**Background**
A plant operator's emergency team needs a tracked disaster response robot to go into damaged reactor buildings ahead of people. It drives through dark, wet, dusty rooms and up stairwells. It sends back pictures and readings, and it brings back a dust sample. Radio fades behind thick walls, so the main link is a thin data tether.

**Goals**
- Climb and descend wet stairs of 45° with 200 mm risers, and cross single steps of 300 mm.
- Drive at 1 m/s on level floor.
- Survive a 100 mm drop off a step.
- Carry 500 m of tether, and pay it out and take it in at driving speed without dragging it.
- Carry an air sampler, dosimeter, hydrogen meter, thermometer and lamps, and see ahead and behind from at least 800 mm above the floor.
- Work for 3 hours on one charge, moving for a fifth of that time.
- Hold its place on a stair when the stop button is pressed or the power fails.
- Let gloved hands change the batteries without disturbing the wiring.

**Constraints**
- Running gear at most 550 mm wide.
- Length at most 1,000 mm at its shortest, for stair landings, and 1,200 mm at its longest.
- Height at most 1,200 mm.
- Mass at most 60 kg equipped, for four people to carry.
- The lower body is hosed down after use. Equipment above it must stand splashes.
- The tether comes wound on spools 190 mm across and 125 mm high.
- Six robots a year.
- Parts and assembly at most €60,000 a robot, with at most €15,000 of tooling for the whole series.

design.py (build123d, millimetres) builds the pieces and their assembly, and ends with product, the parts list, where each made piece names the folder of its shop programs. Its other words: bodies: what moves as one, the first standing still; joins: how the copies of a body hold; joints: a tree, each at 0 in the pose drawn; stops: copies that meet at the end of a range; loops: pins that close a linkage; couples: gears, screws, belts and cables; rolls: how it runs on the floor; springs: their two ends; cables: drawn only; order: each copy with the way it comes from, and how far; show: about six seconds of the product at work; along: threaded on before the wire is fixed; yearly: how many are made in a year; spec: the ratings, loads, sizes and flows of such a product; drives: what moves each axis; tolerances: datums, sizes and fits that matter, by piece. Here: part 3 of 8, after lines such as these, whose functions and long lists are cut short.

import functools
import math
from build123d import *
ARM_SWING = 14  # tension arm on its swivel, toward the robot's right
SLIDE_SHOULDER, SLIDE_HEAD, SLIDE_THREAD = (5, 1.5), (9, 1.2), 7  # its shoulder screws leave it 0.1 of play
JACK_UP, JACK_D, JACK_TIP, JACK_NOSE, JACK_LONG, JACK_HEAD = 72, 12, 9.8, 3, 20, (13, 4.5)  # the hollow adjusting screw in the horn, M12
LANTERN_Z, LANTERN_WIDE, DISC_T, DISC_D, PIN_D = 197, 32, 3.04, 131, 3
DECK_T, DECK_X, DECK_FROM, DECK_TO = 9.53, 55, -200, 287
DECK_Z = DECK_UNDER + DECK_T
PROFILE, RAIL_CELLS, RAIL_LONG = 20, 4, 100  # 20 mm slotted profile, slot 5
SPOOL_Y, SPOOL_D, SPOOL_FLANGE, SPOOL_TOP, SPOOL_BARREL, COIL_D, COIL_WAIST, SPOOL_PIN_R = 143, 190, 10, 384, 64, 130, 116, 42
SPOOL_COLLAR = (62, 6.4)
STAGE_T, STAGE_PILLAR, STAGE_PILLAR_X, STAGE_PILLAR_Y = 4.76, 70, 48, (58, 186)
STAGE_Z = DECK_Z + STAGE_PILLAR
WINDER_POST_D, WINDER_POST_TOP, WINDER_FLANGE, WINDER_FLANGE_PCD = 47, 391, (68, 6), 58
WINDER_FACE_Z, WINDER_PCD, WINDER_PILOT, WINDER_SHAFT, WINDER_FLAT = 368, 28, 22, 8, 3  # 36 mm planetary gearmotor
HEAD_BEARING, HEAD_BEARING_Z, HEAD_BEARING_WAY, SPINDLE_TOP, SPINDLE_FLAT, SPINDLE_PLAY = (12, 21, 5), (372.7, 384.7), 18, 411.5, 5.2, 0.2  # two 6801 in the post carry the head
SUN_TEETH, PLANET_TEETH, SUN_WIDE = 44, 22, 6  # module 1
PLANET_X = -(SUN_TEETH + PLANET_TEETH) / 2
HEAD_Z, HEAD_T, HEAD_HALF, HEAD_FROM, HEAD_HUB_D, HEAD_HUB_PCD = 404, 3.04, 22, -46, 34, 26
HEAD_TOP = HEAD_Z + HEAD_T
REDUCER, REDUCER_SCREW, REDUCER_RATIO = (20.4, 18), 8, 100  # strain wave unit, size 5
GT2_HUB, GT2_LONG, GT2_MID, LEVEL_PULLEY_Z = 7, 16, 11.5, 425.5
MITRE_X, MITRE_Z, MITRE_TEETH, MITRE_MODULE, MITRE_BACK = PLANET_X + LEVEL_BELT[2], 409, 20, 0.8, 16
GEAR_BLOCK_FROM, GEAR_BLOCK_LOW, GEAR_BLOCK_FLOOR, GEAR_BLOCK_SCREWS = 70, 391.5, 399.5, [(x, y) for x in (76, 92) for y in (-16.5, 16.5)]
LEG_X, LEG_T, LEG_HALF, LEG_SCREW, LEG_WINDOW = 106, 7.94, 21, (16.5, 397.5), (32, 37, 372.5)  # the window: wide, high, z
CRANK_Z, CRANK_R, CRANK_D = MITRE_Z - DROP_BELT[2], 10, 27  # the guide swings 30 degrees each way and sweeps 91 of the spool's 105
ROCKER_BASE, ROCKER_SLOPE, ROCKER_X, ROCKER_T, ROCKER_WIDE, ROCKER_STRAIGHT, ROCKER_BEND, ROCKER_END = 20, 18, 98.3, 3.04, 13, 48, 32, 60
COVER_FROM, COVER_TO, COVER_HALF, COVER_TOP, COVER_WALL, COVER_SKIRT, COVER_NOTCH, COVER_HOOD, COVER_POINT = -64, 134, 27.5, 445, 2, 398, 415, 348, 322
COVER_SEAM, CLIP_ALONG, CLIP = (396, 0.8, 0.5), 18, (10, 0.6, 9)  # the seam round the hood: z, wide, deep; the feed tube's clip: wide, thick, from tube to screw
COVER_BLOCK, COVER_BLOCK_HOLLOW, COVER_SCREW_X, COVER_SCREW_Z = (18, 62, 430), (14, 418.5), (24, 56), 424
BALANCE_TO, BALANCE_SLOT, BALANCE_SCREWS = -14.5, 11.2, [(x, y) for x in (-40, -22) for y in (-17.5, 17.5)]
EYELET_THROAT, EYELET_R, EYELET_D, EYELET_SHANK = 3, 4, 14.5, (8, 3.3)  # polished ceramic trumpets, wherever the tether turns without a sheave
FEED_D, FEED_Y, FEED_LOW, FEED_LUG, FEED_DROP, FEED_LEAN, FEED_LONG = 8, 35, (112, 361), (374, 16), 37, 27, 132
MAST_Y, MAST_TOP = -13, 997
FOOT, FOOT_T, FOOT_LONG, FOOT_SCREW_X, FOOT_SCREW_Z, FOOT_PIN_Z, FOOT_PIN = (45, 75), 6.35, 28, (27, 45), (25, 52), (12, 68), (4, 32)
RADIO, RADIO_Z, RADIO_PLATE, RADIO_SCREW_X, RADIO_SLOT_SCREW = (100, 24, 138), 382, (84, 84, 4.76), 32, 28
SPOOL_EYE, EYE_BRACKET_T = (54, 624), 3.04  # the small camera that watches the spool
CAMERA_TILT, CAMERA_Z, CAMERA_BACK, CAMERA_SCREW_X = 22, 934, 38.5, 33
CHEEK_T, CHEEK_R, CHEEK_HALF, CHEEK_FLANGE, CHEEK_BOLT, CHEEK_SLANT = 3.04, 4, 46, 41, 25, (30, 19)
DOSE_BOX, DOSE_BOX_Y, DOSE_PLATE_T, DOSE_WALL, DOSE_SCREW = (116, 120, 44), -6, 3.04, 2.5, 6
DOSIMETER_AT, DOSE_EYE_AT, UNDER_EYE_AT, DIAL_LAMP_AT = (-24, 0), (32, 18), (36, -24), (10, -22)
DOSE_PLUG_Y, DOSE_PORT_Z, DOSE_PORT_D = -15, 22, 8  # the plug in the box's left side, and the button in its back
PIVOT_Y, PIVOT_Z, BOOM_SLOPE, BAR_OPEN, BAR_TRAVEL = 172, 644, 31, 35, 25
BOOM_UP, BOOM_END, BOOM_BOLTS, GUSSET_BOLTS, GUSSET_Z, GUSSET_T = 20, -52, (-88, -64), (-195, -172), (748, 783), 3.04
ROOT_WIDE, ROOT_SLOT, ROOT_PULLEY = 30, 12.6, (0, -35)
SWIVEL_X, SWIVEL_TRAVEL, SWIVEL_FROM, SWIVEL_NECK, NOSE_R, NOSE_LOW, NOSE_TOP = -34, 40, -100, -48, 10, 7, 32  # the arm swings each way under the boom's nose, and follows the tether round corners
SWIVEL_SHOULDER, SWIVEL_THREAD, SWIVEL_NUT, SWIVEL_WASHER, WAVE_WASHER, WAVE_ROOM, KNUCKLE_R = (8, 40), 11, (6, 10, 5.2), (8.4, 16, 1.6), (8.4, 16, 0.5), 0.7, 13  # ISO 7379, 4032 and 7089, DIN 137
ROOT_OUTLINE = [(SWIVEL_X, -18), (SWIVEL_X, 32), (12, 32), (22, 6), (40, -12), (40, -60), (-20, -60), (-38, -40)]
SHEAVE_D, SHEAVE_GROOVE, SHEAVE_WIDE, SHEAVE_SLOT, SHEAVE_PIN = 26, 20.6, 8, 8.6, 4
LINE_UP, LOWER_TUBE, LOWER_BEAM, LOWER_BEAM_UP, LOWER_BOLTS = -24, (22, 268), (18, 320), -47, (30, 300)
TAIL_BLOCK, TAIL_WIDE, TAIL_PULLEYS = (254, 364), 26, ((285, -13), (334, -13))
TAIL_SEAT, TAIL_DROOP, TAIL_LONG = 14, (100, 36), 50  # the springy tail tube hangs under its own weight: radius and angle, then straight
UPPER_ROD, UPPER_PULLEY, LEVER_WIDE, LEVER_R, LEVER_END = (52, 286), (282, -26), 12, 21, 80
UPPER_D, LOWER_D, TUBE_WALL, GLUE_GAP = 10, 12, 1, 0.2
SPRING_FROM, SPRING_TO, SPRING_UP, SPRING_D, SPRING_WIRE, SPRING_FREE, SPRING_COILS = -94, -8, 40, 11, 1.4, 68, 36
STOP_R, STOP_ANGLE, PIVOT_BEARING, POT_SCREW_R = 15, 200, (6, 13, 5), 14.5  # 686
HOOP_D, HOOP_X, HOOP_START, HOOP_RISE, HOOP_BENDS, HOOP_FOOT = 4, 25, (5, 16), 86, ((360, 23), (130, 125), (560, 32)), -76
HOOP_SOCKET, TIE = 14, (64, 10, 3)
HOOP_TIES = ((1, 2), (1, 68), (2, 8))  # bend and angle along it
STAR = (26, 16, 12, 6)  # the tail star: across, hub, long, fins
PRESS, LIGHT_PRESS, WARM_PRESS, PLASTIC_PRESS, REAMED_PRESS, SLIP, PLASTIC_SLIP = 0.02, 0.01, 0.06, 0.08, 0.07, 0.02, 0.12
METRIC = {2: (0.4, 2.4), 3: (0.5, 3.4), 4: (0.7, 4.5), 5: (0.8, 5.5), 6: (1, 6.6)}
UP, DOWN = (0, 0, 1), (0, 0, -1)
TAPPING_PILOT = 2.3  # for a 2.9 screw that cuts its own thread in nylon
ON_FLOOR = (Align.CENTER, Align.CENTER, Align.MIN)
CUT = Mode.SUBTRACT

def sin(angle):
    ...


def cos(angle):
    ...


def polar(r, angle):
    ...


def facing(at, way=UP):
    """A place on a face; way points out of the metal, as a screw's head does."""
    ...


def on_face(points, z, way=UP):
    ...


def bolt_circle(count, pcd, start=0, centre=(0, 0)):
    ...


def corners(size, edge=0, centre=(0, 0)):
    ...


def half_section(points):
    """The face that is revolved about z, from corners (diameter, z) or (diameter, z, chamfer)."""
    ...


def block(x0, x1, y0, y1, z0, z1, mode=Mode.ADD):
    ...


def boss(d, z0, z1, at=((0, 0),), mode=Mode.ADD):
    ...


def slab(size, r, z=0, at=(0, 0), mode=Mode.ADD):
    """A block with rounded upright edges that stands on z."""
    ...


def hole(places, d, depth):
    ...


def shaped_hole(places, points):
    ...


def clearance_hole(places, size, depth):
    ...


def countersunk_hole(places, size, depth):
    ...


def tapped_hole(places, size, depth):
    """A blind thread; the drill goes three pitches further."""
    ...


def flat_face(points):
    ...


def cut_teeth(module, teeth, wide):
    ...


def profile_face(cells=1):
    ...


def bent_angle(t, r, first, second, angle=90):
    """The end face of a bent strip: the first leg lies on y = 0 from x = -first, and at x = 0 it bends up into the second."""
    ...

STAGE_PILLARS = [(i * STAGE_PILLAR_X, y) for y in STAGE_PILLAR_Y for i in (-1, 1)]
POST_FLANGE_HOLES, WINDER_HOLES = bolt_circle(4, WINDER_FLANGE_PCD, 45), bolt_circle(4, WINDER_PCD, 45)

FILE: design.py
STAGE_HOLES, SPOOL_PIN, TETHER_END = [(x, y - SPOOL_Y) for x, y in STAGE_PILLARS], (0, -SPOOL_PIN_R), (38, 0)


def make_stage_plate():
    with BuildPart() as plate:
        slab((2 * DECK_X, STAGE_PILLAR_Y[1] - STAGE_PILLAR_Y[0] + 16, STAGE_T), 6, at=(0, sum(STAGE_PILLAR_Y) / 2 - SPOOL_Y))
        hole([facing((0, 0, STAGE_T))], WINDER_POST_D + 0.2, STAGE_T)
        hole(on_face([SPOOL_PIN, TETHER_END], STAGE_T), 6, STAGE_T)
        countersunk_hole(on_face(POST_FLANGE_HOLES + STAGE_HOLES, STAGE_T), 4, STAGE_T)
    return plate.part


POST_LOW, PILOT_FLOOR, HEAD_SEAT = STAGE_Z - WINDER_FLANGE[1], WINDER_FACE_Z + 3, HEAD_BEARING[1] + SLIP
WINDER_POST = [(40, POST_LOW, 0.5), (WINDER_FLANGE[0], POST_LOW, 0.5), (WINDER_FLANGE[0], STAGE_Z), (WINDER_POST_D, STAGE_Z), (WINDER_POST_D, WINDER_POST_TOP, 1),
               (HEAD_SEAT, WINDER_POST_TOP, 0.3), (HEAD_SEAT, HEAD_BEARING_Z[0]), (HEAD_BEARING_WAY, HEAD_BEARING_Z[0]), (HEAD_BEARING_WAY, PILOT_FLOOR), (WINDER_PILOT, PILOT_FLOOR),
               (WINDER_PILOT, WINDER_FACE_Z), (40, WINDER_FACE_Z)]


def make_winder_post():  # the gearmotor hangs inside it, under the head's bearings
    with BuildPart() as post:
        revolve(half_section(WINDER_POST), Axis.Z)
        hole(on_face(POST_FLANGE_HOLES, STAGE_Z), 4, WINDER_FLANGE[1])  # tapped M4
        clearance_hole(on_face(WINDER_HOLES, WINDER_POST_TOP), 3, WINDER_POST_TOP - WINDER_FACE_Z)
    return post.part


COLLAR_RING = [(WINDER_POST_D + 0.05, 0, 0.3), (SPOOL_COLLAR[0], 0, 0.3), (*SPOOL_COLLAR, 0.3), (WINDER_POST_D + 0.05, SPOOL_COLLAR[1], 0.3)]
COLLAR_SCREW_LONG = 8
COLLAR_SCREWS = [facing((*polar(WINDER_POST_D / 2 + COLLAR_SCREW_LONG, a), SPOOL_COLLAR[1] / 2), (*polar(1, a), 0)) for a in (0, 180)]


def make_spool_collar():  # holds the spool down, just below the winding head
    with BuildPart() as collar:
        revolve(half_section(COLLAR_RING), Axis.Z)
        hole(COLLAR_SCREWS, 4, COLLAR_SCREW_LONG + 1)  # tapped M4
    return collar.part


SUN_GEAR = [(HEAD_BEARING_WAY, -1.2), (HEAD_BEARING[1] - 0.02, -1.2, 0.3), (HEAD_BEARING[1] - 0.02, 0), (SUN_TEETH + 2, 0), (SUN_TEETH + 2, SUN_WIDE), (HEAD_BEARING_WAY, SUN_WIDE)]
PLANET_GEAR = [(3, 0), (PLANET_TEETH + 2, 0), (PLANET_TEETH + 2, SUN_WIDE), (11, SUN_WIDE), (11, 12.5, 0.3), (3, 12.5)]
PLANET_SET_SCREW = facing((5.5, 0, 9.5), (1, 0, 0))


def make_sun_gear():  # stands still on the post; its pilot keeps the head's bearings in
    with BuildPart() as gear:
        revolve(half_section(SUN_GEAR), Axis.Z)
        cut_teeth(1, SUN_TEETH, SUN_WIDE)
        countersunk_hole(on_face(WINDER_HOLES, SUN_WIDE), 3, SUN_WIDE)
    return gear.part


def make_planet_gear():
    with BuildPart() as gear:
        revolve(half_section(PLANET_GEAR), Axis.Z)
        cut_teeth(1, PLANET_TEETH, SUN_WIDE)
        hole([PLANET_SET_SCREW], 3, 5.5)  # tapped M3
    return gear.part


HUB_NECK, HUB_LOW, HEAD_PILOT, SPINDLE_LOW = HEAD_BEARING_Z[1] + HEAD_BEARING[2], WINDER_POST_TOP + SUN_WIDE + 0.5, 16, HEAD_BEARING_Z[0] - 0.2
HEAD_HUB = [(HEAD_BEARING[0], HUB_NECK, 0.3), (14.8, HUB_NECK), (14.8, HUB_LOW), (HEAD_HUB_D, HUB_LOW, 0.3), (HEAD_HUB_D, HEAD_Z), (HEAD_PILOT - 0.1, HEAD_Z), (HEAD_PILOT - 0.1, SPINDLE_TOP, 0.3), (HEAD_BEARING[0], SPINDLE_TOP)]
HEAD_SPINDLE = [(6, SPINDLE_LOW), (HEAD_BEARING[0], SPINDLE_LOW, 0.3), (HEAD_BEARING[0], HEAD_BEARING_Z[0] + HEAD_BEARING[2]), (14.5, HEAD_BEARING_Z[0] + HEAD_BEARING[2]), (14.5, HEAD_BEARING_Z[1]), (HEAD_BEARING[0], HEAD_BEARING_Z[1]),
                (HEAD_BEARING[0], HUB_NECK), (HEAD_BEARING[0] - 0.03, HUB_NECK + 0.3), (HEAD_BEARING[0] - 0.03, SPINDLE_TOP, 0.5), (6, SPINDLE_TOP)]
HEAD_HUB_HOLES, HEAD_SET_SCREW = bolt_circle(3, HEAD_HUB_PCD, 30), facing((0, SPINDLE_FLAT + 12, (HUB_LOW + HEAD_Z) / 2), (0, 1, 0))

REDUCER_HOLES, COVER_BLOCK_HOLES = corners((2 * REDUCER_SCREW, 2 * REDUCER_SCREW)), [(COVER_BLOCK[0] + 14, 0), (COVER_BLOCK[1] - 14, 0)]
GEAR_ROOM = (MITRE_X - 11, 10.5)  # from x, and half its width


def spindle_bore():
    with BuildSketch(mode=Mode.PRIVATE) as bore:
        Circle((WINDER_SHAFT + SPINDLE_PLAY) / 2)
        with Locations((0, WINDER_FLAT + SPINDLE_PLAY / 2)):
            Rectangle(WINDER_SHAFT, WINDER_SHAFT, align=(Align.CENTER, Align.MIN), mode=CUT)
    return bore.sketch


def make_head_spindle():  # its flatted bore floats on the gearmotor's shaft, which so carries torque only
    with BuildPart() as spindle:
        revolve(half_section(HEAD_SPINDLE), Axis.Z)
        extrude(Plane.XY.offset(SPINDLE_LOW) * spindle_bore(), SPINDLE_TOP - SPINDLE_LOW, dir=UP, mode=CUT)
        block(-HEAD_BEARING[0], HEAD_BEARING[0], SPINDLE_FLAT, HEAD_BEARING[0], HUB_LOW, SPINDLE_TOP, CUT)
    return spindle.part


def make_head_hub():  # stands on the upper bearing; one set screw, reached through a notch in the cover, frees the head for a change of spool
    with BuildPart() as hub:
        revolve(half_section(HEAD_HUB), Axis.Z)
        hole(on_face(HEAD_HUB_HOLES, HEAD_Z), 3, HEAD_Z - HUB_LOW)  # tapped M3
        hole([HEAD_SET_SCREW], 4, HEAD_HUB_D / 2)  # tapped M4
    return hub.part


def gear_room():
    with BuildSketch(mode=Mode.PRIVATE) as room:
        with Locations((GEAR_ROOM[0], 0)):
            RectangleRounded(60, 2 * GEAR_ROOM[1], 5, align=(Align.MIN, Align.CENTER))
    return room.sketch


def make_head_plate():
    with BuildPart() as plate:
        slab((LEG_X - 0.5 - HEAD_FROM, 2 * HEAD_HALF, HEAD_T), 3, at=((LEG_X - 0.5 + HEAD_FROM) / 2, 0))
        extrude(gear_room(), HEAD_T, dir=UP, mode=CUT)
        hole([facing((0, 0, HEAD_T))], HEAD_PILOT, HEAD_T)
        hole([facing((PLANET_X, 0, HEAD_T))], 8.1, HEAD_T)
        clearance_hole(on_face([(PLANET_X + x, y) for x, y in REDUCER_HOLES], HEAD_T), 2, HEAD_T)
        clearance_hole(on_face(HEAD_HUB_HOLES + GEAR_BLOCK_SCREWS + COVER_BLOCK_HOLES + BALANCE_SCREWS, HEAD_T), 3, HEAD_T)
    return plate.part


BALANCE_FROM, BALANCE_HALF, BALANCE_LOW, BALANCE_TOP = COVER_FROM + COVER_WALL + 0.4, COVER_HALF - COVER_WALL - 0.4, COVER_SKIRT, COVER_TOP - COVER_WALL - 0.4


def make_balance_weight():  # fills the cover's tail round the reducer, and balances leg, gears and guide
    with BuildPart() as weight:
        block(BALANCE_FROM, BALANCE_TO, -BALANCE_HALF, BALANCE_HALF, BALANCE_LOW, BALANCE_TOP)
        block(HEAD_FROM - 0.3, BALANCE_TO, -BALANCE_HALF, BALANCE_HALF, BALANCE_LOW, HEAD_TOP, CUT)
        block(PLANET_X - BALANCE_SLOT, BALANCE_TO, -BALANCE_SLOT, BALANCE_SLOT, HEAD_TOP, BALANCE_TOP, CUT)
        tapped_hole(on_face(BALANCE_SCREWS, HEAD_TOP, DOWN), 3, 8)
    return weight.part


BUSH, BUSH_FLANGE = (5, 7, 4), (11, 1)  # flanged plain bush
LEG_HOLES = [(j * LEG_SCREW[0], LEG_SCREW[1]) for j in (-1, 1)]


def make_gear_block():  # carries the upright shaft and the leg
    with BuildPart() as body:
        block(GEAR_BLOCK_FROM, LEG_X, -HEAD_HALF, HEAD_HALF, GEAR_BLOCK_LOW, HEAD_Z)
        slab((24, 2 * GEAR_ROOM[1], HEAD_Z - GEAR_BLOCK_LOW), 5.5, GEAR_BLOCK_LOW, (GEAR_BLOCK_FROM, 0), CUT)
        extrude(Plane.XY.offset(GEAR_BLOCK_FLOOR) * gear_room(), HEAD_Z - GEAR_BLOCK_FLOOR, dir=UP, mode=CUT)
        hole([facing((MITRE_X, 0, HEAD_Z))], BUSH[1], HEAD_Z - GEAR_BLOCK_LOW)
        tapped_hole(on_face(GEAR_BLOCK_SCREWS, HEAD_Z), 3, 6)
        tapped_hole([facing((LEG_X, y, z), (1, 0, 0)) for y, z in LEG_HOLES], 3, 9)
    return body.part


ROCKER_PIVOT = (-ROCKER_BASE * cos(ROCKER_SLOPE), CRANK_Z + ROCKER_BASE * sin(ROCKER_SLOPE))


def make_leg_plate():  # its y is the height
    with BuildPart() as plate:
        with BuildSketch() as flat:
            Polygon((-5, CRANK_Z - 8), (5, CRANK_Z - 8), (LEG_HALF, CRANK_Z + 8), (LEG_HALF, LEG_SCREW[1] + 3), (5, MITRE_Z + 8), (-5, MITRE_Z + 8), (-LEG_HALF, LEG_SCREW[1] + 3),
                    (-LEG_HALF, CRANK_Z + 16), (ROCKER_PIVOT[0] - 5.5, ROCKER_PIVOT[1] - 2), align=None)
            fillet(flat.vertices(), 4)
            with Locations((0, LEG_WINDOW[2])):
                RectangleRounded(*LEG_WINDOW[:2], 6, mode=CUT)
        extrude(amount=LEG_T)
        hole(on_face([(0, MITRE_Z), (0, CRANK_Z)], LEG_T), BUSH[1], LEG_T)
        hole(on_face([ROCKER_PIVOT], LEG_T), 3, LEG_T)  # tapped M3
        clearance_hole(on_face(LEG_HOLES, LEG_T), 3, LEG_T)
    return plate.part


SMALL_SHAFT, UPRIGHT_CLIP_Z = BUSH[0] - 0.03, GEAR_BLOCK_FLOOR + BUSH_FLANGE[1] + 0.1
UPRIGHT_HEAD_Z = GEAR_BLOCK_LOW - BUSH_FLANGE[1] - 0.1
UPRIGHT_SHAFT = [(0, UPRIGHT_HEAD_Z - 1.5), (8, UPRIGHT_HEAD_Z - 1.5, 0.3), (8, UPRIGHT_HEAD_Z), (SMALL_SHAFT, UPRIGHT_HEAD_Z), (SMALL_SHAFT, UPRIGHT_CLIP_Z), (4, UPRIGHT_CLIP_Z), (4, UPRIGHT_CLIP_Z + 0.8),
                 (SMALL_SHAFT, UPRIGHT_CLIP_Z + 0.8), (SMALL_SHAFT, LEVEL_PULLEY_Z + GT2_LONG, 0.4), (0, LEVEL_PULLEY_Z + GT2_LONG)]  # groove for an E-clip DIN 6799 4
DROP_PULLEY_X, CRANK_FACE = LEG_X + LEG_T + BUSH_FLANGE[1] + 0.1, MITRE_X + MITRE_BACK
CRANK_T, CRANK_HALF, CRANK_LONG = 3.3, 5, DROP_PULLEY_X + GT2_LONG - CRANK_FACE
CRANK = [(0, -CRANK_T), (CRANK_D, -CRANK_T, 0.3), (CRANK_D, 0, 0.3), (SMALL_SHAFT, 0), (SMALL_SHAFT, CRANK_LONG, 0.4), (0, CRANK_LONG)]
CROSS_SHAFT = [(0, -9.5), (SMALL_SHAFT, -9.5, 0.4), (SMALL_SHAFT, CRANK_LONG, 0.4), (0, CRANK_LONG)]
SPACER_LONG = LEG_X - ROCKER_X - ROCKER_T - 0.1
ROCKER_SPACER = [(4.1, 0), (7, 0), (7, SPACER_LONG), (4.1, SPACER_LONG)]
SHAFT_FLAT, UPRIGHT_FLAT_Z, INNER_FLAT_Z, OUTER_FLAT_Z = 2, MITRE_Z + 9, -0.5, DROP_PULLEY_X + 0.5 - CRANK_FACE  # flats for the set screws, clear of the bushes


def shaft_flat(z0, z1):
    block(SHAFT_FLAT, BUSH[0], -BUSH[0], BUSH[0], z0, z1, CUT)


def make_upright_shaft():
    with BuildPart() as shaft:
        revolve(half_section(UPRIGHT_SHAFT), Axis.Z)
        shaft_flat(UPRIGHT_FLAT_Z, LEVEL_PULLEY_Z + GT2_LONG)
    return shaft.part


def make_cross_shaft():
    with BuildPart() as shaft:
        revolve(half_section(CROSS_SHAFT), Axis.Z)
        shaft_flat(CROSS_SHAFT[0][1], INNER_FLAT_Z)
        shaft_flat(OUTER_FLAT_Z, CRANK_LONG)
    return shaft.part


def make_guide_crank():
    with BuildPart() as crank:
        revolve(half_section(CRANK), Axis.Z)
        for j in (-1, 1):
            block(-CRANK_D, CRANK_D, j * CRANK_HALF, j * CRANK_D, -CRANK_T, 0, CUT)
        hole([facing((CRANK_R, 0, 0))], PIN_D, CRANK_T)
        shaft_flat(OUTER_FLAT_Z, CRANK_LONG)
    return crank.part


def make_rocker_spacer():
    with BuildPart() as spacer:
        revolve(half_section(ROCKER_SPACER), Axis.Z)
    return spacer.part


ROCKER_R = 4
ROCKER_EYE = Pos(ROCKER_STRAIGHT, 0, ROCKER_R + ROCKER_T) * Rot(0, -ROCKER_BEND, 0) * Pos(ROCKER_END - ROCKER_WIDE / 2, 0, -ROCKER_R)


def make_guide_rocker():  # the crank's pin runs in its slot; its end is bent in toward the spool
    half = ROCKER_WIDE / 2
    with BuildPart() as rocker:
        extrude(Plane(origin=(ROCKER_STRAIGHT, half, 0), x_dir=(1, 0, 0), z_dir=(0, -1, 0)) * bent_angle(ROCKER_T, ROCKER_R, ROCKER_STRAIGHT + half, ROCKER_END, ROCKER_BEND), ROCKER_WIDE, dir=(0, -1, 0))
        fillet(rocker.edges().filter_by(lambda e: abs(e.length - ROCKER_T) < 0.01 and not 0 < e.center().X < ROCKER_STRAIGHT + 10), half - 1)
        hole([facing((0, 0, ROCKER_T))], 4.1, ROCKER_T)
        hole([ROCKER_EYE], EYELET_SHANK[0] + 0.1, ROCKER_T)
        with BuildSketch():
            with Locations((ROCKER_BASE, 0)):
                SlotCenterToCenter(2 * CRANK_R + 1, PIN_D + 0.3)
        extrude(amount=ROCKER_T, mode=CUT)
    return rocker.part


COVER_INNER = COVER_HALF - COVER_WALL
COVER_SCREWS = [facing((x, j * COVER_HALF, COVER_SCREW_Z), (0, j, 0)) for j in (-1, 1) for x in COVER_SCREW_X]


def make_cover_block():
    with BuildPart() as body:
        block(*COVER_BLOCK[:2], 0.1 - COVER_INNER, COVER_INNER - 0.1, HEAD_TOP, COVER_BLOCK[2])
        block(*COVER_BLOCK[:2], -COVER_BLOCK_HOLLOW[0], COVER_BLOCK_HOLLOW[0], COVER_BLOCK_HOLLOW[1], COVER_BLOCK[2], CUT)
        tapped_hole(on_face(COVER_BLOCK_HOLES, HEAD_TOP, DOWN), 3, 8)
        tapped_hole([at * Pos(0, 0, -COVER_WALL - 0.1) for at in COVER_SCREWS], 3, 8)
    return body.part


def make_head_cover():
    hood_from, hood_low = LEG_X - 3, COVER_HOOD
    with BuildPart() as cover:
        block(COVER_FROM, COVER_TO, -COVER_HALF, COVER_HALF, COVER_POINT, COVER_TOP)
        fillet(cover.edges().filter_by(lambda e: e.center().Z > COVER_POINT), 3)
        block(COVER_FROM + COVER_WALL, COVER_TO - COVER_WALL, -COVER_INNER, COVER_INNER, COVER_POINT, COVER_TOP - COVER_WALL, CUT)
        with BuildSketch(Plane.XZ):
            Polygon((COVER_FROM, COVER_POINT), (COVER_TO - 2 * COVER_WALL, COVER_POINT), (hood_from, hood_low), (hood_from, COVER_NOTCH), (45, COVER_NOTCH), (45, COVER_SKIRT), (COVER_FROM, COVER_SKIRT), align=None)
        extrude(amount=COVER_HALF, both=True, mode=CUT)
        for j in (-1, 1):
            extrude(Plane.YZ.offset(hood_from) * flat_face([(j * 8, COVER_POINT), (j * COVER_HALF, COVER_POINT), (j * COVER_HALF, hood_low)]), COVER_TO - hood_from, dir=(1, 0, 0), mode=CUT)
        seam, wide, deep = COVER_SEAM
        with BuildSketch(Plane.XY.offset(seam)):
            with Locations(((COVER_FROM + COVER_TO) / 2, 0)):
                Rectangle(COVER_TO - COVER_FROM, 2 * COVER_HALF)
                RectangleRounded(COVER_TO - COVER_FROM - 2 * deep, 2 * (COVER_HALF - deep), 3 - deep, mode=CUT)
        extrude(amount=wide, mode=CUT)
        with Locations(CLIP_SEAT):
            Cylinder(4, 10, align=(Align.CENTER, Align.CENTER, Align.MAX))
        hole([CLIP_SEAT], TAPPING_PILOT, 10)
        slab((FEED_D + 6, FEED_D + 8, FEED_LUG[1]), 2, FEED_LUG[0], (FEED_LOW[0], FEED_Y - 1))
        hole([facing((FEED_LOW[0], FEED_Y, sum(FEED_LUG)))], FEED_D + GLUE_GAP, FEED_LUG[1])
        hole([HEAD_SET_SCREW * Pos(0, 0, COVER_HALF - HEAD_SET_SCREW.position.Y)], 7, COVER_WALL)
        clearance_hole(COVER_SCREWS, 3, COVER_WALL)
    return cover.part


FEED_BEND_R = 24


def bent_path(first, bends, last):
    """A centre line from the origin along z that bends toward +x, and the place at the end of each of its parts."""
    ends = [Pos(0, 0, first)]
    edges = [Edge.make_line((0, 0, 0), ends[0].position)]
    for r, angle in bends:
        edges.append(Edge.make_three_point_arc(*[along_bend(ends[-1], r, a).position for a in (0, angle / 2, angle)]))
        ends.append(along_bend(ends[-1], r, angle))
    ends.append(ends[-1] * Pos(0, 0, last))
    return Wire(edges + [Edge.make_line(ends[-2].position, ends[-1].position)]), ends


def along_bend(start, r, angle):
    return start * Pos(r, 0, 0) * Rot(0, angle, 0) * Pos(-r, 0, 0)


def swept_tube(path, d, bore=0):
    with BuildPart() as tube:
        with BuildSketch():
            Circle(d / 2)
            if bore:
                Circle(bore / 2, mode=CUT)
        sweep(path=path)
    return tube.part


FEED_PATH, FEED_ENDS = bent_path(FEED_DROP, [(FEED_BEND_R, FEED_LEAN)], FEED_LONG)
FEED = Pos(FEED_LOW[0], FEED_Y, FEED_LOW[1]) * Rot(0, 0, 180)
FEED_CLIP = FEED * FEED_ENDS[1] * Pos(0, 0, CLIP_ALONG)
CLIP_SEAT = FEED_CLIP * facing((CLIP[2], FEED_D / 2 + CLIP[1], 0), (0, -1, 0))
EYE_MOUTH = EYELET_SHANK[1] + 0.2
CABLE_EYE = [(FEED_D + GLUE_GAP, -12), (12, -12, 0.5), (12, EYE_MOUTH, 0.3), (FEED_D + GLUE_GAP, EYE_MOUTH)]


def make_feed_tube():
    return swept_tube(FEED_PATH, FEED_D, FEED_D - 2 * TUBE_WALL)


@functools.cache
def make_cable_eye():  # holds an eyelet on each end of the feed tube and on the tail tube
    with BuildPart() as eye:
        revolve(half_section(CABLE_EYE), Axis.Z)
    return eye.part


# ======== Mast
MAST_LONG, CHEEK_BOLT_Z = MAST_TOP - DECK_Z, (CAMERA_Z - CHEEK_BOLT, CAMERA_Z + CHEEK_BOLT)


def cross_holes(heights):
    clearance_hole([facing((PROFILE / 2, 0, z), (1, 0, 0)) for z in heights], 4, PROFILE)


def make_mast():
    with BuildPart() as mast:
        extrude(profile_face(), MAST_LONG, dir=UP)
        cross_holes([z - DECK_Z for z in GUSSET_Z + CHEEK_BOLT_Z])
        hole([facing((PROFILE / 2, 0, z), (1, 0, 0)) for z in FOOT_PIN_Z], FOOT_PIN[0], PROFILE)
        hole([facing((0, 0, MAST_LONG))], 5, 12)  # tapped M5
    return mast.part


FOOT_SECTION = [(0, 0), (FOOT[0], 0), (FOOT[0], FOOT_T), (FOOT_T, FOOT_T), (FOOT_T, FOOT[1]), (0, FOOT[1])]
FOOT_SLOT_HOLES = [facing((FOOT_T, 0, z), (1, 0, 0)) for z in FOOT_SCREW_Z]


@functools.cache
def make_mast_foot():  # two dowels through both feet and the mast take its fore and aft moment, 800 N each at 3 g
    with BuildPart() as foot:
        extrude(Plane.XZ.offset(-FOOT_LONG / 2) * flat_face(FOOT_SECTION), FOOT_LONG, dir=(0, -1, 0))
        clearance_hole(on_face([(x - PROFILE / 2, 0) for x in FOOT_SCREW_X], FOOT_T), 6, FOOT_T)
        clearance_hole(FOOT_SLOT_HOLES, 4, FOOT_T)
        hole([facing((FOOT_T, 0, z), (1, 0, 0)) for z in FOOT_PIN_Z], FOOT_PIN[0], FOOT_T)
    return foot.part


RADIO_HOLES, RADIO_SLOT_HOLES = corners((2 * RADIO_SCREW_X, 2 * RADIO_SCREW_X)), [(0, -RADIO_SLOT_SCREW), (0, RADIO_SLOT_SCREW)]


def make_radio_plate():
    with BuildPart() as plate:
        slab(RADIO_PLATE, 5)
        clearance_hole(on_face(RADIO_HOLES, RADIO_PLATE[2]), 3, RADIO_PLATE[2])
        countersunk_hole(on_face(RADIO_SLOT_HOLES, RADIO_PLATE[2]), 4, RADIO_PLATE[2])
    return plate.part


EYE_REACH, EYE_SLOT_HOLES = SPOOL_EYE[0] - MAST_Y, [(0, 4), (0, 24)]


def make_camera_bracket():  # holds the small camera that watches the spool
    with BuildPart() as bracket:
        with BuildSketch() as flat:
            Polygon((-9, -4), (9, -4), (9, 12), (EYE_REACH - 9, 12), (EYE_REACH - 9, -8), (EYE_REACH + 9, -8), (EYE_REACH + 9, 32), (-9, 32), align=None)
            fillet(flat.vertices(), 3)
        extrude(amount=EYE_BRACKET_T)
        clearance_hole(on_face(EYE_SLOT_HOLES + [(EYE_REACH, 0)], EYE_BRACKET_T), 4, EYE_BRACKET_T)
    return bracket.part


CHEEK_FLANGES = [Rot(0, 90 - 90 * i, 0) * Pos(CAMERA_BACK, 0, 0) * Rot(0, 0, -CAMERA_TILT) for i in (1, -1)]  # x points out of each flange
CHEEK_LONG = 2 * (CHEEK_HALF - 8)


@functools.cache
def make_camera_cheek():  # two flanges, each tilted to carry half of a wide-angle camera
    outside = CHEEK_R + CHEEK_T
    with BuildPart() as cheek:
        end = Plane(origin=(-outside, CHEEK_LONG / 2, 0), x_dir=(1, 0, 0), z_dir=(0, -1, 0)) * bent_angle(CHEEK_T, CHEEK_R, 1, CHEEK_FLANGE - PROFILE / 2 - outside)
        extrude(CHEEK_FLANGES[0] * end, CHEEK_LONG, dir=(-sin(CAMERA_TILT), -cos(CAMERA_TILT), 0))
        y, z = CHEEK_LONG / 2, CHEEK_FLANGE - PROFILE / 2
        corner = CHEEK_FLANGES[0] * (Plane.YZ * flat_face([(y, z), (y - CHEEK_SLANT[0], z), (y, z - CHEEK_SLANT[1])]))
        extrude(corner, outside, both=True, mode=CUT)  # the flange follows the camera's narrow top
        fillet(cheek.edges().filter_by(lambda e: abs(e.length - CHEEK_T) < 0.01 and e.center().Z > outside + 1), 8)
        clearance_hole([CHEEK_FLANGES[0] * facing((0, 0, CAMERA_SCREW_X - PROFILE / 2), (1, 0, 0))], 4, CHEEK_T)
        top, low = ((CHEEK_FLANGES[0] * Pos(-outside - 1, j * CHEEK_LONG / 2, 0)).position for j in (1, -1))
        extrude(flat_face([(0, low.Y), (low.X, low.Y), (top.X, top.Y), (0, top.Y)]), CHEEK_T, dir=UP)
        mirror(about=Plane.YZ)
        clearance_hole(on_face([(0, -CHEEK_BOLT), (0, CHEEK_BOLT)], CHEEK_T), 4, CHEEK_T)
    return cheek.part


DOSE_HOLES, DOSIMETER_HOLES = corners(DOSE_BOX, DOSE_SCREW), [(0, -30), (0, 30)]
DOSE_MAST = (0, MAST_Y - DOSE_BOX_Y)
DOSE_PORTS = [Plane(origin=(DOSE_BOX[0] / 2, DOSE_PLUG_Y, DOSE_PORT_Z), x_dir=DOWN, z_dir=(1, 0, 0)).location, facing((DOSIMETER_AT[0], DOSE_BOX[1] / 2, DOSE_PORT_Z), (0, 1, 0))]


def make_dosimeter_plate():
    with BuildPart() as plate:
        slab((*DOSE_BOX[:2], DOSE_PLATE_T), 3)
        clearance_hole(on_face([DOSE_MAST], DOSE_PLATE_T), 5, DOSE_PLATE_T)
        clearance_hole(on_face(DOSE_HOLES + [(DOSIMETER_AT[0] + x, DOSIMETER_AT[1] + y) for x, y in DOSIMETER_HOLES], DOSE_PLATE_T), 3, DOSE_PLATE_T)
        clearance_hole(on_face([DOSE_EYE_AT, UNDER_EYE_AT], DOSE_PLATE_T), 4, DOSE_PLATE_T)
    return plate.part


def make_dosimeter_box():  # opaque, so that sunlight doesn't spoil the reading
    with BuildPart() as box:
        slab(DOSE_BOX, 3)
        fillet(box.edges().group_by(Axis.Z)[-1], 1.5)
        slab([DOSE_BOX[0] - 2 * DOSE_WALL, DOSE_BOX[1] - 2 * DOSE_WALL, DOSE_BOX[2] - DOSE_WALL], 1, mode=CUT)
        for at in DOSE_HOLES:
            slab((8, 8, DOSE_BOX[2] - DOSE_WALL), 2, at=at)
        hole(on_face(DOSE_HOLES, 0, DOWN), TAPPING_PILOT, 10)
        hole(DOSE_PORTS, DOSE_PORT_D + GLUE_GAP, DOSE_WALL)
    return box.part


# ======== Tension arm: z runs across the robot
BOOM_AT = Plane(origin=(0, PIVOT_Y, PIVOT_Z), x_dir=(0, cos(BOOM_SLOPE), -sin(BOOM_SLOPE)), z_dir=(1, 0, 0)).location
ARM = BOOM_AT * Pos(SWIVEL_X, 0, 0) * Rot(0, ARM_SWING, 0) * Pos(-SWIVEL_X, 0, 0)
BOOM_START = (MAST_Y + PROFILE / 2 - PIVOT_Y - BOOM_UP * sin(BOOM_SLOPE)) / cos(BOOM_SLOPE)
GUSSET_HOLES = [(0, z - GUSSET_Z[0]) for z in GUSSET_Z] + [((p := (BOOM_AT * Pos(x, BOOM_UP)).position).Y - MAST_Y, p.Z - GUSSET_Z[0]) for x in GUSSET_BOLTS]
POCKET = PROFILE + 0.3  # in a printed block


def lengthwise(x, y):
    """A place in the arm whose z runs down the arm."""
    return Plane(origin=(x, y, 0), x_dir=UP, z_dir=(1, 0, 0)).location


def make_boom():
    with BuildPart() as boom:
        extrude(Plane.XY.offset(-PROFILE) * profile_face(), BOOM_END - BOOM_START + PROFILE, dir=UP)
        split(bisect_by=Plane.XY.rotated((BOOM_SLOPE, 0, 0)))
        cross_holes([x - BOOM_START for x in GUSSET_BOLTS + BOOM_BOLTS])
    return boom.part


@functools.cache
def make_boom_gusset():
    with BuildPart() as gusset:
        with BuildSketch():
            Polygon(GUSSET_HOLES[0], GUSSET_HOLES[3], GUSSET_HOLES[1], align=None)
            offset(amount=9)
        extrude(amount=GUSSET_T)
        clearance_hole(on_face(GUSSET_HOLES, GUSSET_T), 4, GUSSET_T)
    return gusset.part


def make_lower_beam():
    with BuildPart() as beam:
        extrude(profile_face(), LOWER_BEAM[1] - LOWER_BEAM[0], dir=UP)
        cross_holes([x - LOWER_BEAM[0] for x in LOWER_BOLTS])
    return beam.part


def cut_tube(d, ends):
    with BuildPart() as tube:
        boss(d, 0, ends[1] - ends[0])
        boss(d - 2 * TUBE_WALL, 0, ends[1] - ends[0], mode=CUT)
    return tube.part


def make_lower_tube():
    return cut_tube(LOWER_D, LOWER_TUBE)


def make_upper_tube():
    return cut_tube(UPPER_D, UPPER_ROD)


TAIL_PATH, TAIL_ENDS = bent_path(TAIL_SEAT + 2, [TAIL_DROOP], TAIL_LONG)


def make_tail_tube():
    return swept_tube(TAIL_PATH, FEED_D, FEED_D - 2 * TUBE_WALL)


def hoop_path(first):
    return bent_path(first, HOOP_BENDS, HOOP_SOCKET)


HOOP = Pos(*HOOP_START) * Rot(0, 0, HOOP_RISE) * Plane(origin=(0, 0, 0), x_dir=(0, -1, 0), z_dir=(1, 0, 0)).location
HOOP_FIRST = round((HOOP_FOOT - (HOOP * hoop_path(1)[1][-1]).position.Y) / sin(HOOP_RISE) + 1)  # the straight that brings its other end down to the tail block
HOOP_PATH, HOOP_ENDS = hoop_path(HOOP_FIRST)


@functools.cache
def make_guard_hoop():
    return swept_tube(HOOP_PATH, HOOP_D)


@functools.cache
def make_hoop_tie():
    with BuildPart() as tie:
        slab(TIE, 2, -TIE[2] / 2)
        with BuildSketch():
            with Locations((-HOOP_X, 5), (HOOP_X, 5)):
                SlotCenterToCenter(10, HOOP_D + 0.1, rotation=90)
        extrude(amount=TIE[2], both=True, mode=CUT)
    return tie.part


TIE_PLACES, LUG_END = [HOOP * along_bend(HOOP_ENDS[k], HOOP_BENDS[k][0], a) * Rot(0, 0, -90) for k, a in HOOP_TIES], HOOP_X + 6


def make_tail_star():  # a finned fender round the tail tube's eye
    across, hub, long, fins = STAR
    with BuildPart() as star:
        with BuildSketch():
            Circle(hub / 2)
            with PolarLocations(across / 4, fins):
                SlotOverall(across / 2, 3)
            Circle(CABLE_EYE[1][0] / 2 + GLUE_GAP / 2, mode=CUT)
        extrude(amount=long)
    return star.part


def hoop_lugs(floor, inner):
    """Two arms, from the block's sides out to sockets for the hoops; floor is the place of a socket's floor."""
    for j in (-1, 1):
        with Locations(Pos(0, 0, j * (inner + LUG_END) / 2) * floor * Pos(0, 0, HOOP_SOCKET / 2 - 1.5)):
            Box(10, LUG_END - inner, HOOP_SOCKET + 3)
        hole([Pos(0, 0, j * HOOP_X) * floor * Pos(0, 0, HOOP_SOCKET)], HOOP_D + GLUE_GAP, HOOP_SOCKET)


def across(points, d, wide):
    hole(on_face(points, wide / 2), d, wide)


SHEAVE_ROOM, TETHER_BORE = SHEAVE_D + 3, 4
STOP_PIN, POT_HOLES = polar(STOP_R, STOP_ANGLE), [(-POT_SCREW_R, 0), (POT_SCREW_R, 0)]
TETHER_D = 1.3
TETHER_R = (SHEAVE_GROOVE + TETHER_D) / 2
FUNNEL = Pos(*ROOT_PULLEY) * Rot(0, 0, BOOM_SLOPE) * facing((-TETHER_R, -36, 0), (0, -1, 0))


def spring_eye(x, way, low):
    """A lug for one of the spring's hooks; its round nose stands at x."""
    block(x + 2 * way, x + 9 * way, low, SPRING_UP, -2, 2)
    with Locations(facing((x + 2 * way, low, 0), (0, 1, 0))):
        Cylinder(2, SPRING_UP - low, align=ON_FLOOR)
    boss(7, -2, 2, [(x + 5.5 * way, SPRING_UP)])
    across([(x + 5.5 * way, SPRING_UP)], 2.5, 4)


SWIVEL = Plane(origin=(SWIVEL_X, 0, 0), x_dir=(1, 0, 0), z_dir=(0, 1, 0)).location
SHOULDER_END, SWIVEL_BORE = SWIVEL_SHOULDER[1] / 2, SWIVEL_SHOULDER[0] + 0.1
KNUCKLE = (WAVE_ROOM + SWIVEL_WASHER[2] - SHOULDER_END, NOSE_LOW - SWIVEL_WASHER[2])  # from and to, along the swivel


def make_swivel_block():  # it caps the boom; the swivel's nut is bonded into its nose
    with BuildPart() as swivel:
        block(SWIVEL_FROM, SWIVEL_NECK, NOSE_LOW, NOSE_TOP + 1, -ROOT_WIDE / 2, ROOT_WIDE / 2)
        fillet(swivel.edges().filter_by(Axis.X), 2)
        block(SWIVEL_NECK, SWIVEL_X, NOSE_LOW, NOSE_TOP, -NOSE_R, NOSE_R)
        with Locations(SWIVEL * Pos(0, 0, NOSE_LOW)):
            Cylinder(NOSE_R, NOSE_TOP - NOSE_LOW, align=ON_FLOOR)
        spring_eye(SPRING_FROM, -1, NOSE_TOP)
        block(SWIVEL_FROM, BOOM_END, BOOM_UP - POCKET / 2, BOOM_UP + POCKET / 2, -POCKET / 2, POCKET / 2, CUT)
        across([(x, BOOM_UP) for x in BOOM_BOLTS], METRIC[4][1], ROOT_WIDE)
        hole([SWIVEL * Pos(0, 0, NOSE_TOP)], SWIVEL_BORE, NOSE_TOP - NOSE_LOW)
        with BuildSketch(Plane(SWIVEL).offset(SHOULDER_END)):
            RegularPolygon((SWIVEL_NUT[1] + GLUE_GAP) / 2, 6, major_radius=False)
        extrude(amount=NOSE_TOP - SHOULDER_END, mode=CUT)
    return swivel.part

def make_root_block():  # its knuckle hangs under the swivel block's nose, whose sides its cheeks meet at the ends of the swing
    with BuildPart() as root:
        with BuildSketch() as side:
            Polygon(*ROOT_OUTLINE[::-1], align=None)
            fillet(side.vertices().filter_by(lambda v: v.X != SWIVEL_X), 2)
        extrude(amount=ROOT_WIDE / 2, both=True)
        with Locations(SWIVEL * Pos(0, 0, KNUCKLE[0])):
            Cylinder(KNUCKLE_R, KNUCKLE[1] - KNUCKLE[0], align=ON_FLOOR)
        with Locations(*[SWIVEL * Pos(0, 0, KNUCKLE[1]) * Rot(0, 0, j * SWIVEL_TRAVEL) for j in (-1, 1)]):
            Box(2 * ROOT_WIDE, 2 * NOSE_R, NOSE_TOP, align=(Align.MAX, Align.CENTER, Align.MIN), mode=CUT)
        hole([SWIVEL * Pos(0, 0, KNUCKLE[1] + NOSE_TOP)], 2 * NOSE_R + 1, NOSE_TOP)
        hole([SWIVEL * Pos(0, 0, KNUCKLE[1])], SWIVEL_BORE, KNUCKLE[1] - KNUCKLE[0])
        room = SWIVEL_WASHER[1] / 2 + 1
        block(SWIVEL_NECK, SWIVEL_X + room, ROOT_OUTLINE[5][1], KNUCKLE[0], -room, room, CUT)
        with Locations(FUNNEL):
            Cone(8, 14, 18, align=(Align.CENTER, Align.CENTER, Align.MAX))
        seat, floor = EYELET_SHANK[0] + GLUE_GAP, -EYELET_R - EYE_MOUTH
        shaped_hole([FUNNEL], [(0, 0), (24, 0), (EYELET_D + 1, -EYELET_R), (seat, -EYELET_R), (seat, floor), (TETHER_BORE, floor - 8), (TETHER_BORE, -36), (0, -36)])
        hoop_lugs(HOOP, ROOT_WIDE / 2)
        block(LOWER_BEAM[0], 50, LOWER_BEAM_UP - POCKET / 2, LOWER_BEAM_UP + POCKET / 2, -POCKET / 2, POCKET / 2, CUT)
        hole([lengthwise(LOWER_TUBE[0] + 20, LINE_UP)], LOWER_D + GLUE_GAP, 20)
        hole([lengthwise(LOWER_TUBE[0], LINE_UP)], TETHER_BORE, LOWER_TUBE[0])
        across([(0, 0)], 2 * LEVER_R + 1, ROOT_SLOT)
        block(-LEVER_R - 0.5, 50, 0, 50, -ROOT_SLOT / 2, ROOT_SLOT / 2, CUT)
        block(SWIVEL_X, 0, KNUCKLE[1], 50, -ROOT_SLOT / 2, ROOT_SLOT / 2, CUT)
        block(0, 50, -12, 50, -ROOT_SLOT / 2, ROOT_SLOT / 2, CUT)
        across([ROOT_PULLEY], SHEAVE_ROOM, SHEAVE_SLOT)
        block(-50, ROOT_PULLEY[0], ROOT_PULLEY[1] - SHEAVE_ROOM / 2, ROOT_PULLEY[1] + SHEAVE_ROOM / 2, -SHEAVE_SLOT / 2, SHEAVE_SLOT / 2, CUT)
        block(-SHEAVE_ROOM / 2, SHEAVE_ROOM / 2 - 3, ROOT_PULLEY[1], 0, -SHEAVE_SLOT / 2, SHEAVE_SLOT / 2, CUT)  # the sheave's room opens into the lever's
        across([(0, 0)], 11, ROOT_WIDE)
        hole([facing((0, 0, j * ROOT_WIDE / 2), (0, 0, j)) for j in (-1, 1)], PIVOT_BEARING[1] - REAMED_PRESS, PIVOT_BEARING[2])
        across([ROOT_PULLEY, STOP_PIN], SHEAVE_PIN + GLUE_GAP, ROOT_WIDE)
        across([(LOWER_BOLTS[0], LOWER_BEAM_UP)], METRIC[4][1], ROOT_WIDE)
        hole(on_face(POT_HOLES, ROOT_WIDE / 2), TAPPING_PILOT, 8)
    return root.part


PIVOT_FLAT, POT_T = 2.4, 9
PIVOT_CLIP_Z, PIVOT_D = ROOT_WIDE / 2 + POT_T + 0.1, PIVOT_BEARING[0] - 0.03  # it slides into its bearings, with retaining compound
PIVOT_SHAFT = [(0, -ROOT_WIDE / 2 - 2), (8, -ROOT_WIDE / 2 - 2, 0.3), (8, -ROOT_WIDE / 2), (PIVOT_D, -ROOT_WIDE / 2), (PIVOT_D, PIVOT_CLIP_Z), (4, PIVOT_CLIP_Z), (4, PIVOT_CLIP_Z + 0.8),
               (PIVOT_D, PIVOT_CLIP_Z + 0.8), (PIVOT_D, PIVOT_CLIP_Z + 2.5, 0.4), (0, PIVOT_CLIP_Z + 2.5)]  # groove for an E-clip DIN 6799 4


def make_pivot_shaft():  # its flat turns with the lever and turns the potentiometer
    with BuildPart() as shaft:
        revolve(half_section(PIVOT_SHAFT), Axis.Z)
        block(PIVOT_FLAT, 5, -5, 5, -ROOT_SLOT / 2, 30, CUT)
    return shaft.part


def flatted_bore(z0, z1, play):
    with BuildSketch(Plane.XY.offset(z0), mode=Mode.PRIVATE) as bore:
        Circle(PIVOT_BEARING[0] / 2 + play)
        with Locations((PIVOT_FLAT + play, 0)):
            Rectangle(3, 8, align=(Align.MIN, Align.CENTER), mode=CUT)
    extrude(bore.sketch, z1 - z0, dir=UP, mode=CUT)


SLEEVE_D = UPPER_D + 5


def make_tension_lever():
    slack = math.degrees(0.2 / STOP_R)
    with BuildPart() as lever:
        boss(2 * LEVER_R, -LEVER_WIDE / 2, LEVER_WIDE / 2)
        spring_eye(SPRING_TO, 1, 0)
        with Locations(Rot(0, 0, BAR_OPEN)):
            Box(UPPER_ROD[0], SLEEVE_D, LEVER_WIDE, align=(Align.MIN, Align.CENTER, Align.CENTER))
        with Locations(Rot(0, 0, BAR_OPEN) * lengthwise(UPPER_ROD[0] - 5, 0)):
            Cylinder(SLEEVE_D / 2 + 0.5, LEVER_END - UPPER_ROD[0] + 5, align=ON_FLOOR)
        hole([Rot(0, 0, BAR_OPEN) * lengthwise(LEVER_END, 0)], UPPER_D + GLUE_GAP, LEVER_END - UPPER_ROD[0])
        flatted_bore(-LEVER_WIDE / 2, LEVER_WIDE / 2, 0.05)
        with BuildSketch():
            SlotArc(Edge.make_three_point_arc(*[polar(STOP_R, STOP_ANGLE + a) for a in (slack, BAR_TRAVEL / 2, BAR_TRAVEL + 2)]), SHEAVE_PIN + 0.4)
        extrude(amount=LEVER_WIDE, both=True, mode=CUT)
    return lever.part


FORK_WIDE, FORK_FOOT = 16, 9


def make_tip_fork():  # x runs along the upper tube, from the pivot
    x, y = UPPER_PULLEY
    with BuildPart() as fork:
        with BuildSketch() as side:
            Polygon((x - 20, 8), (x - 20, -8), (x - FORK_FOOT, y - FORK_FOOT), (x + FORK_FOOT, y - FORK_FOOT), (x + 12, 8), align=None)
            fillet(side.vertices(), 3)
        extrude(amount=FORK_WIDE / 2, both=True)
        block(x - 30, x + 30, y - 20, y + SHEAVE_ROOM / 2 + 2, -SHEAVE_SLOT / 2, SHEAVE_SLOT / 2, CUT)
        hole([lengthwise(UPPER_ROD[1], 0)], UPPER_D + GLUE_GAP, 30)
        across([UPPER_PULLEY], SHEAVE_PIN + GLUE_GAP, FORK_WIDE)
    return fork.part


TAIL_SOCKET = HOOP * HOOP_ENDS[-1] * Rot(0, 180, 0)


def make_tail_block():  # the tip fork lands on its two horns, so that a snagged tether doesn't bend the upper bar
    horn = [tuple((Rot(0, 0, BAR_OPEN - BAR_TRAVEL) * Pos(UPPER_PULLEY[0] + x, UPPER_PULLEY[1] - FORK_FOOT)).position)[:2] for x in (FORK_FOOT, -FORK_FOOT)]
    (first, high), (second, _), low, foot = *TAIL_PULLEYS, LOWER_BEAM_UP - 13, TAIL_SOCKET.position
    with BuildPart() as tail:
        with BuildSketch() as side:
            Polygon((TAIL_BLOCK[0], low), (foot.X - 14, low), (foot.X - 9, foot.Y - 4), (foot.X + 8, foot.Y - 4), (foot.X + 16, LINE_UP - 12), (TAIL_BLOCK[1], LINE_UP - 8), (TAIL_BLOCK[1], LINE_UP + 8),
                    (second + 10, high + 10), (first + 16, high + 10), *horn, (TAIL_BLOCK[0], LINE_UP + 9), align=None)
            fillet(side.vertices(), 2)
        extrude(amount=TAIL_WIDE / 2, both=True)
        hoop_lugs(TAIL_SOCKET, TAIL_WIDE / 2)
        block(TAIL_BLOCK[0], LOWER_BEAM[1], LOWER_BEAM_UP - POCKET / 2, LOWER_BEAM_UP + POCKET / 2, -POCKET / 2, POCKET / 2, CUT)
        block(first - SHEAVE_ROOM / 2, second + SHEAVE_ROOM / 2, high - SHEAVE_ROOM / 2, 30, -SHEAVE_SLOT / 2, SHEAVE_SLOT / 2, CUT)
        hole([lengthwise(LOWER_TUBE[1], LINE_UP)], LOWER_D + GLUE_GAP, 20)
        hole([lengthwise(TAIL_BLOCK[1], LINE_UP)], FEED_D + GLUE_GAP, TAIL_SEAT)
        hole([lengthwise(TAIL_BLOCK[1], LINE_UP)], TETHER_BORE, TAIL_BLOCK[1] - TAIL_BLOCK[0])
        across(TAIL_PULLEYS, SHEAVE_PIN + GLUE_GAP, TAIL_WIDE)
        across([(LOWER_BOLTS[1], LOWER_BEAM_UP)], METRIC[4][1], TAIL_WIDE)
    return tail.part


SHEAVE = [(SHEAVE_PIN + 0.1, -SHEAVE_WIDE / 2), (SHEAVE_D, -SHEAVE_WIDE / 2, 0.3), (SHEAVE_D, -2), (SHEAVE_GROOVE, -2), (SHEAVE_GROOVE, 2), (SHEAVE_D, 2), (SHEAVE_D, SHEAVE_WIDE / 2, 0.3), (SHEAVE_PIN + 0.1, SHEAVE_WIDE / 2)]


@functools.cache
def make_sheave():
    with BuildPart() as sheave:
        revolve(half_section(SHEAVE), Axis.Z)
    return sheave.part


SPRING_ENDS = [(at * Pos(x, SPRING_UP)).position for at, x in ((BOOM_AT, SPRING_FROM), (ARM, SPRING_TO))]
SPRING_LONG = (SPRING_ENDS[1] - SPRING_ENDS[0]).length


def make_tension_spring():  # coils between the hooks, at their fitted length
    with BuildPart() as spring:
        boss(SPRING_D, 0, SPRING_LONG)
        boss(SPRING_D - 2 * SPRING_WIRE, 0, SPRING_LONG, mode=CUT)
    return spring.part


# ======== Standard parts
CAP_HEADS = {2: (3.8, 2, 1.5), 3: (5.5, 3, 2.5), 4: (7, 4, 3), 5: (8.5, 5, 4), 6: (10, 6, 5)}  # ISO 4762: across, high, key
BUTTON_HEADS = {3: (5.7, 1.65, 2), 4: (7.6, 2.2, 2.5), 5: (9.5, 2.75, 3)}  # ISO 7380


def hexagon(across_flats, z0, z1, mode=Mode.ADD):
    extrude(Plane.XY.offset(z0) * flat_face(bolt_circle(6, across_flats / cos(30))), z1 - z0, dir=UP, mode=mode)


@functools.cache
def make_turned(*section):
    with BuildPart() as part:
        revolve(half_section(section), Axis.Z)
    return part.part


def make_ring(bore, d, wide):
    return make_turned((bore, 0), (d, 0), (d, wide), (bore, wide))


def make_dowel(d, long):  # ISO 2338
    return make_turned((0, 0), (d, 0, 0.1 * d), (d, long, 0.1 * d), (0, long))


def keyed_screw(section, key, floor):
    with BuildPart() as screw:
        revolve(half_section(section), Axis.Z)
        hexagon(key, floor, 10, CUT)
    return screw.part


@functools.cache
def make_cap_screw(size, long):
    d, high, key = CAP_HEADS[size]
    return keyed_screw([(0, -long), (size, -long), (size, 0), (d, 0), (d, high, 0.1 * size), (0, high)], key, high * 0.45)


@functools.cache
def make_button_screw(size, long):
    d, high, key = BUTTON_HEADS[size]
    with BuildPart() as screw:
        with BuildSketch(Plane.XZ):
            with BuildLine():
                Polyline((0.35 * d, high), (0, high), (0, -long), (size / 2, -long), (size / 2, 0), (d / 2, 0))
                RadiusArc((d / 2, 0), (0.35 * d, high), -0.45 * d)
            make_face()
        revolve(axis=Axis.Z)
        hexagon(key, high * 0.35, high, CUT)
    return screw.part


@functools.cache
def make_countersunk_screw(size, long):  # ISO 10642
    return keyed_screw([(0, -long), (size, -long), (size, -0.62 * size), (2.24 * size, 0), (0, 0)], BUTTON_HEADS[size][2], -0.4 * size)


@functools.cache
def make_set_screw(size, long):  # ISO 4026
    return keyed_screw([(0, -long), (size, -long, 0.12 * size), (size, 0), (0, 0)], size / 2, -0.4 * size)


def make_shoulder_screw():
    return keyed_screw([(0, -14), (3, -14), (3, -8), (4, -8), (4, 0), (7, 0), (7, 3, 0.3), (0, 3)], 2, 1)


def make_swivel_screw():  # ISO 7379
    (d, long), size = SWIVEL_SHOULDER, SWIVEL_NUT[0]
    return keyed_screw([(0, -long - SWIVEL_THREAD), (size, -long - SWIVEL_THREAD), (size, -long), (d, -long), (d, 0), (13, 0), (13, 5.5, 0.6), (0, 5.5)], 4, 2.2)


@functools.cache
def make_slide_screw():  # z = 0 is the end of its shoulder
    (d, long), (head, high) = SLIDE_SHOULDER, SLIDE_HEAD
    return keyed_screw([(0, -SLIDE_THREAD), (3, -SLIDE_THREAD), (3, 0), (d, 0), (d, long), (head, long), (head, long + high, 0.3), (0, long + high)], 2.5, 0.7)


@functools.cache
def make_tapping_screw():
    with BuildPart() as screw:
        revolve(half_section([(0, -9.5), (1, -9.5), (2.9, -8), (2.9, 0), (5.6, 0), (5.6, 2.4, 0.9), (0, 2.4)]), Axis.Z)
        block(-1.5, 1.5, -0.35, 0.35, 1, 3, CUT)
        block(-0.35, 0.35, -1.5, 1.5, 1, 3, CUT)
    return screw.part


@functools.cache
def make_nut(size, across_flats, high):
    with BuildPart() as nut:
        hexagon(across_flats, 0, high)
        boss(size, 0, high, mode=CUT)
    return nut.part


@functools.cache
def make_adjusting_screw():  # z = 0 is its tip, on the deck post; the carrier's screw passes through it and locks it. Both are reached between the belts, under the beam's end
    with BuildPart() as screw:
        revolve(half_section([(0, 0), (JACK_TIP, 0), (JACK_TIP, JACK_NOSE), (JACK_D, JACK_NOSE), (JACK_D, JACK_LONG), (0, JACK_LONG)]), Axis.Z)
        hexagon(JACK_HEAD[0], JACK_LONG - JACK_HEAD[1], JACK_LONG)
        boss(6.4, 0, JACK_LONG, mode=CUT)
    return screw.part


PILLAR_STUD, PILLAR_THREAD = 6, 10


@functools.cache
def make_pillar(size, long):  # male-female hexagon standoff
    with BuildPart() as pillar:
        hexagon(CAP_HEADS[size][0], 0, long)
        boss(size, -PILLAR_STUD, 0)
        hole([facing((0, 0, long))], size, PILLAR_THREAD)
    return pillar.part
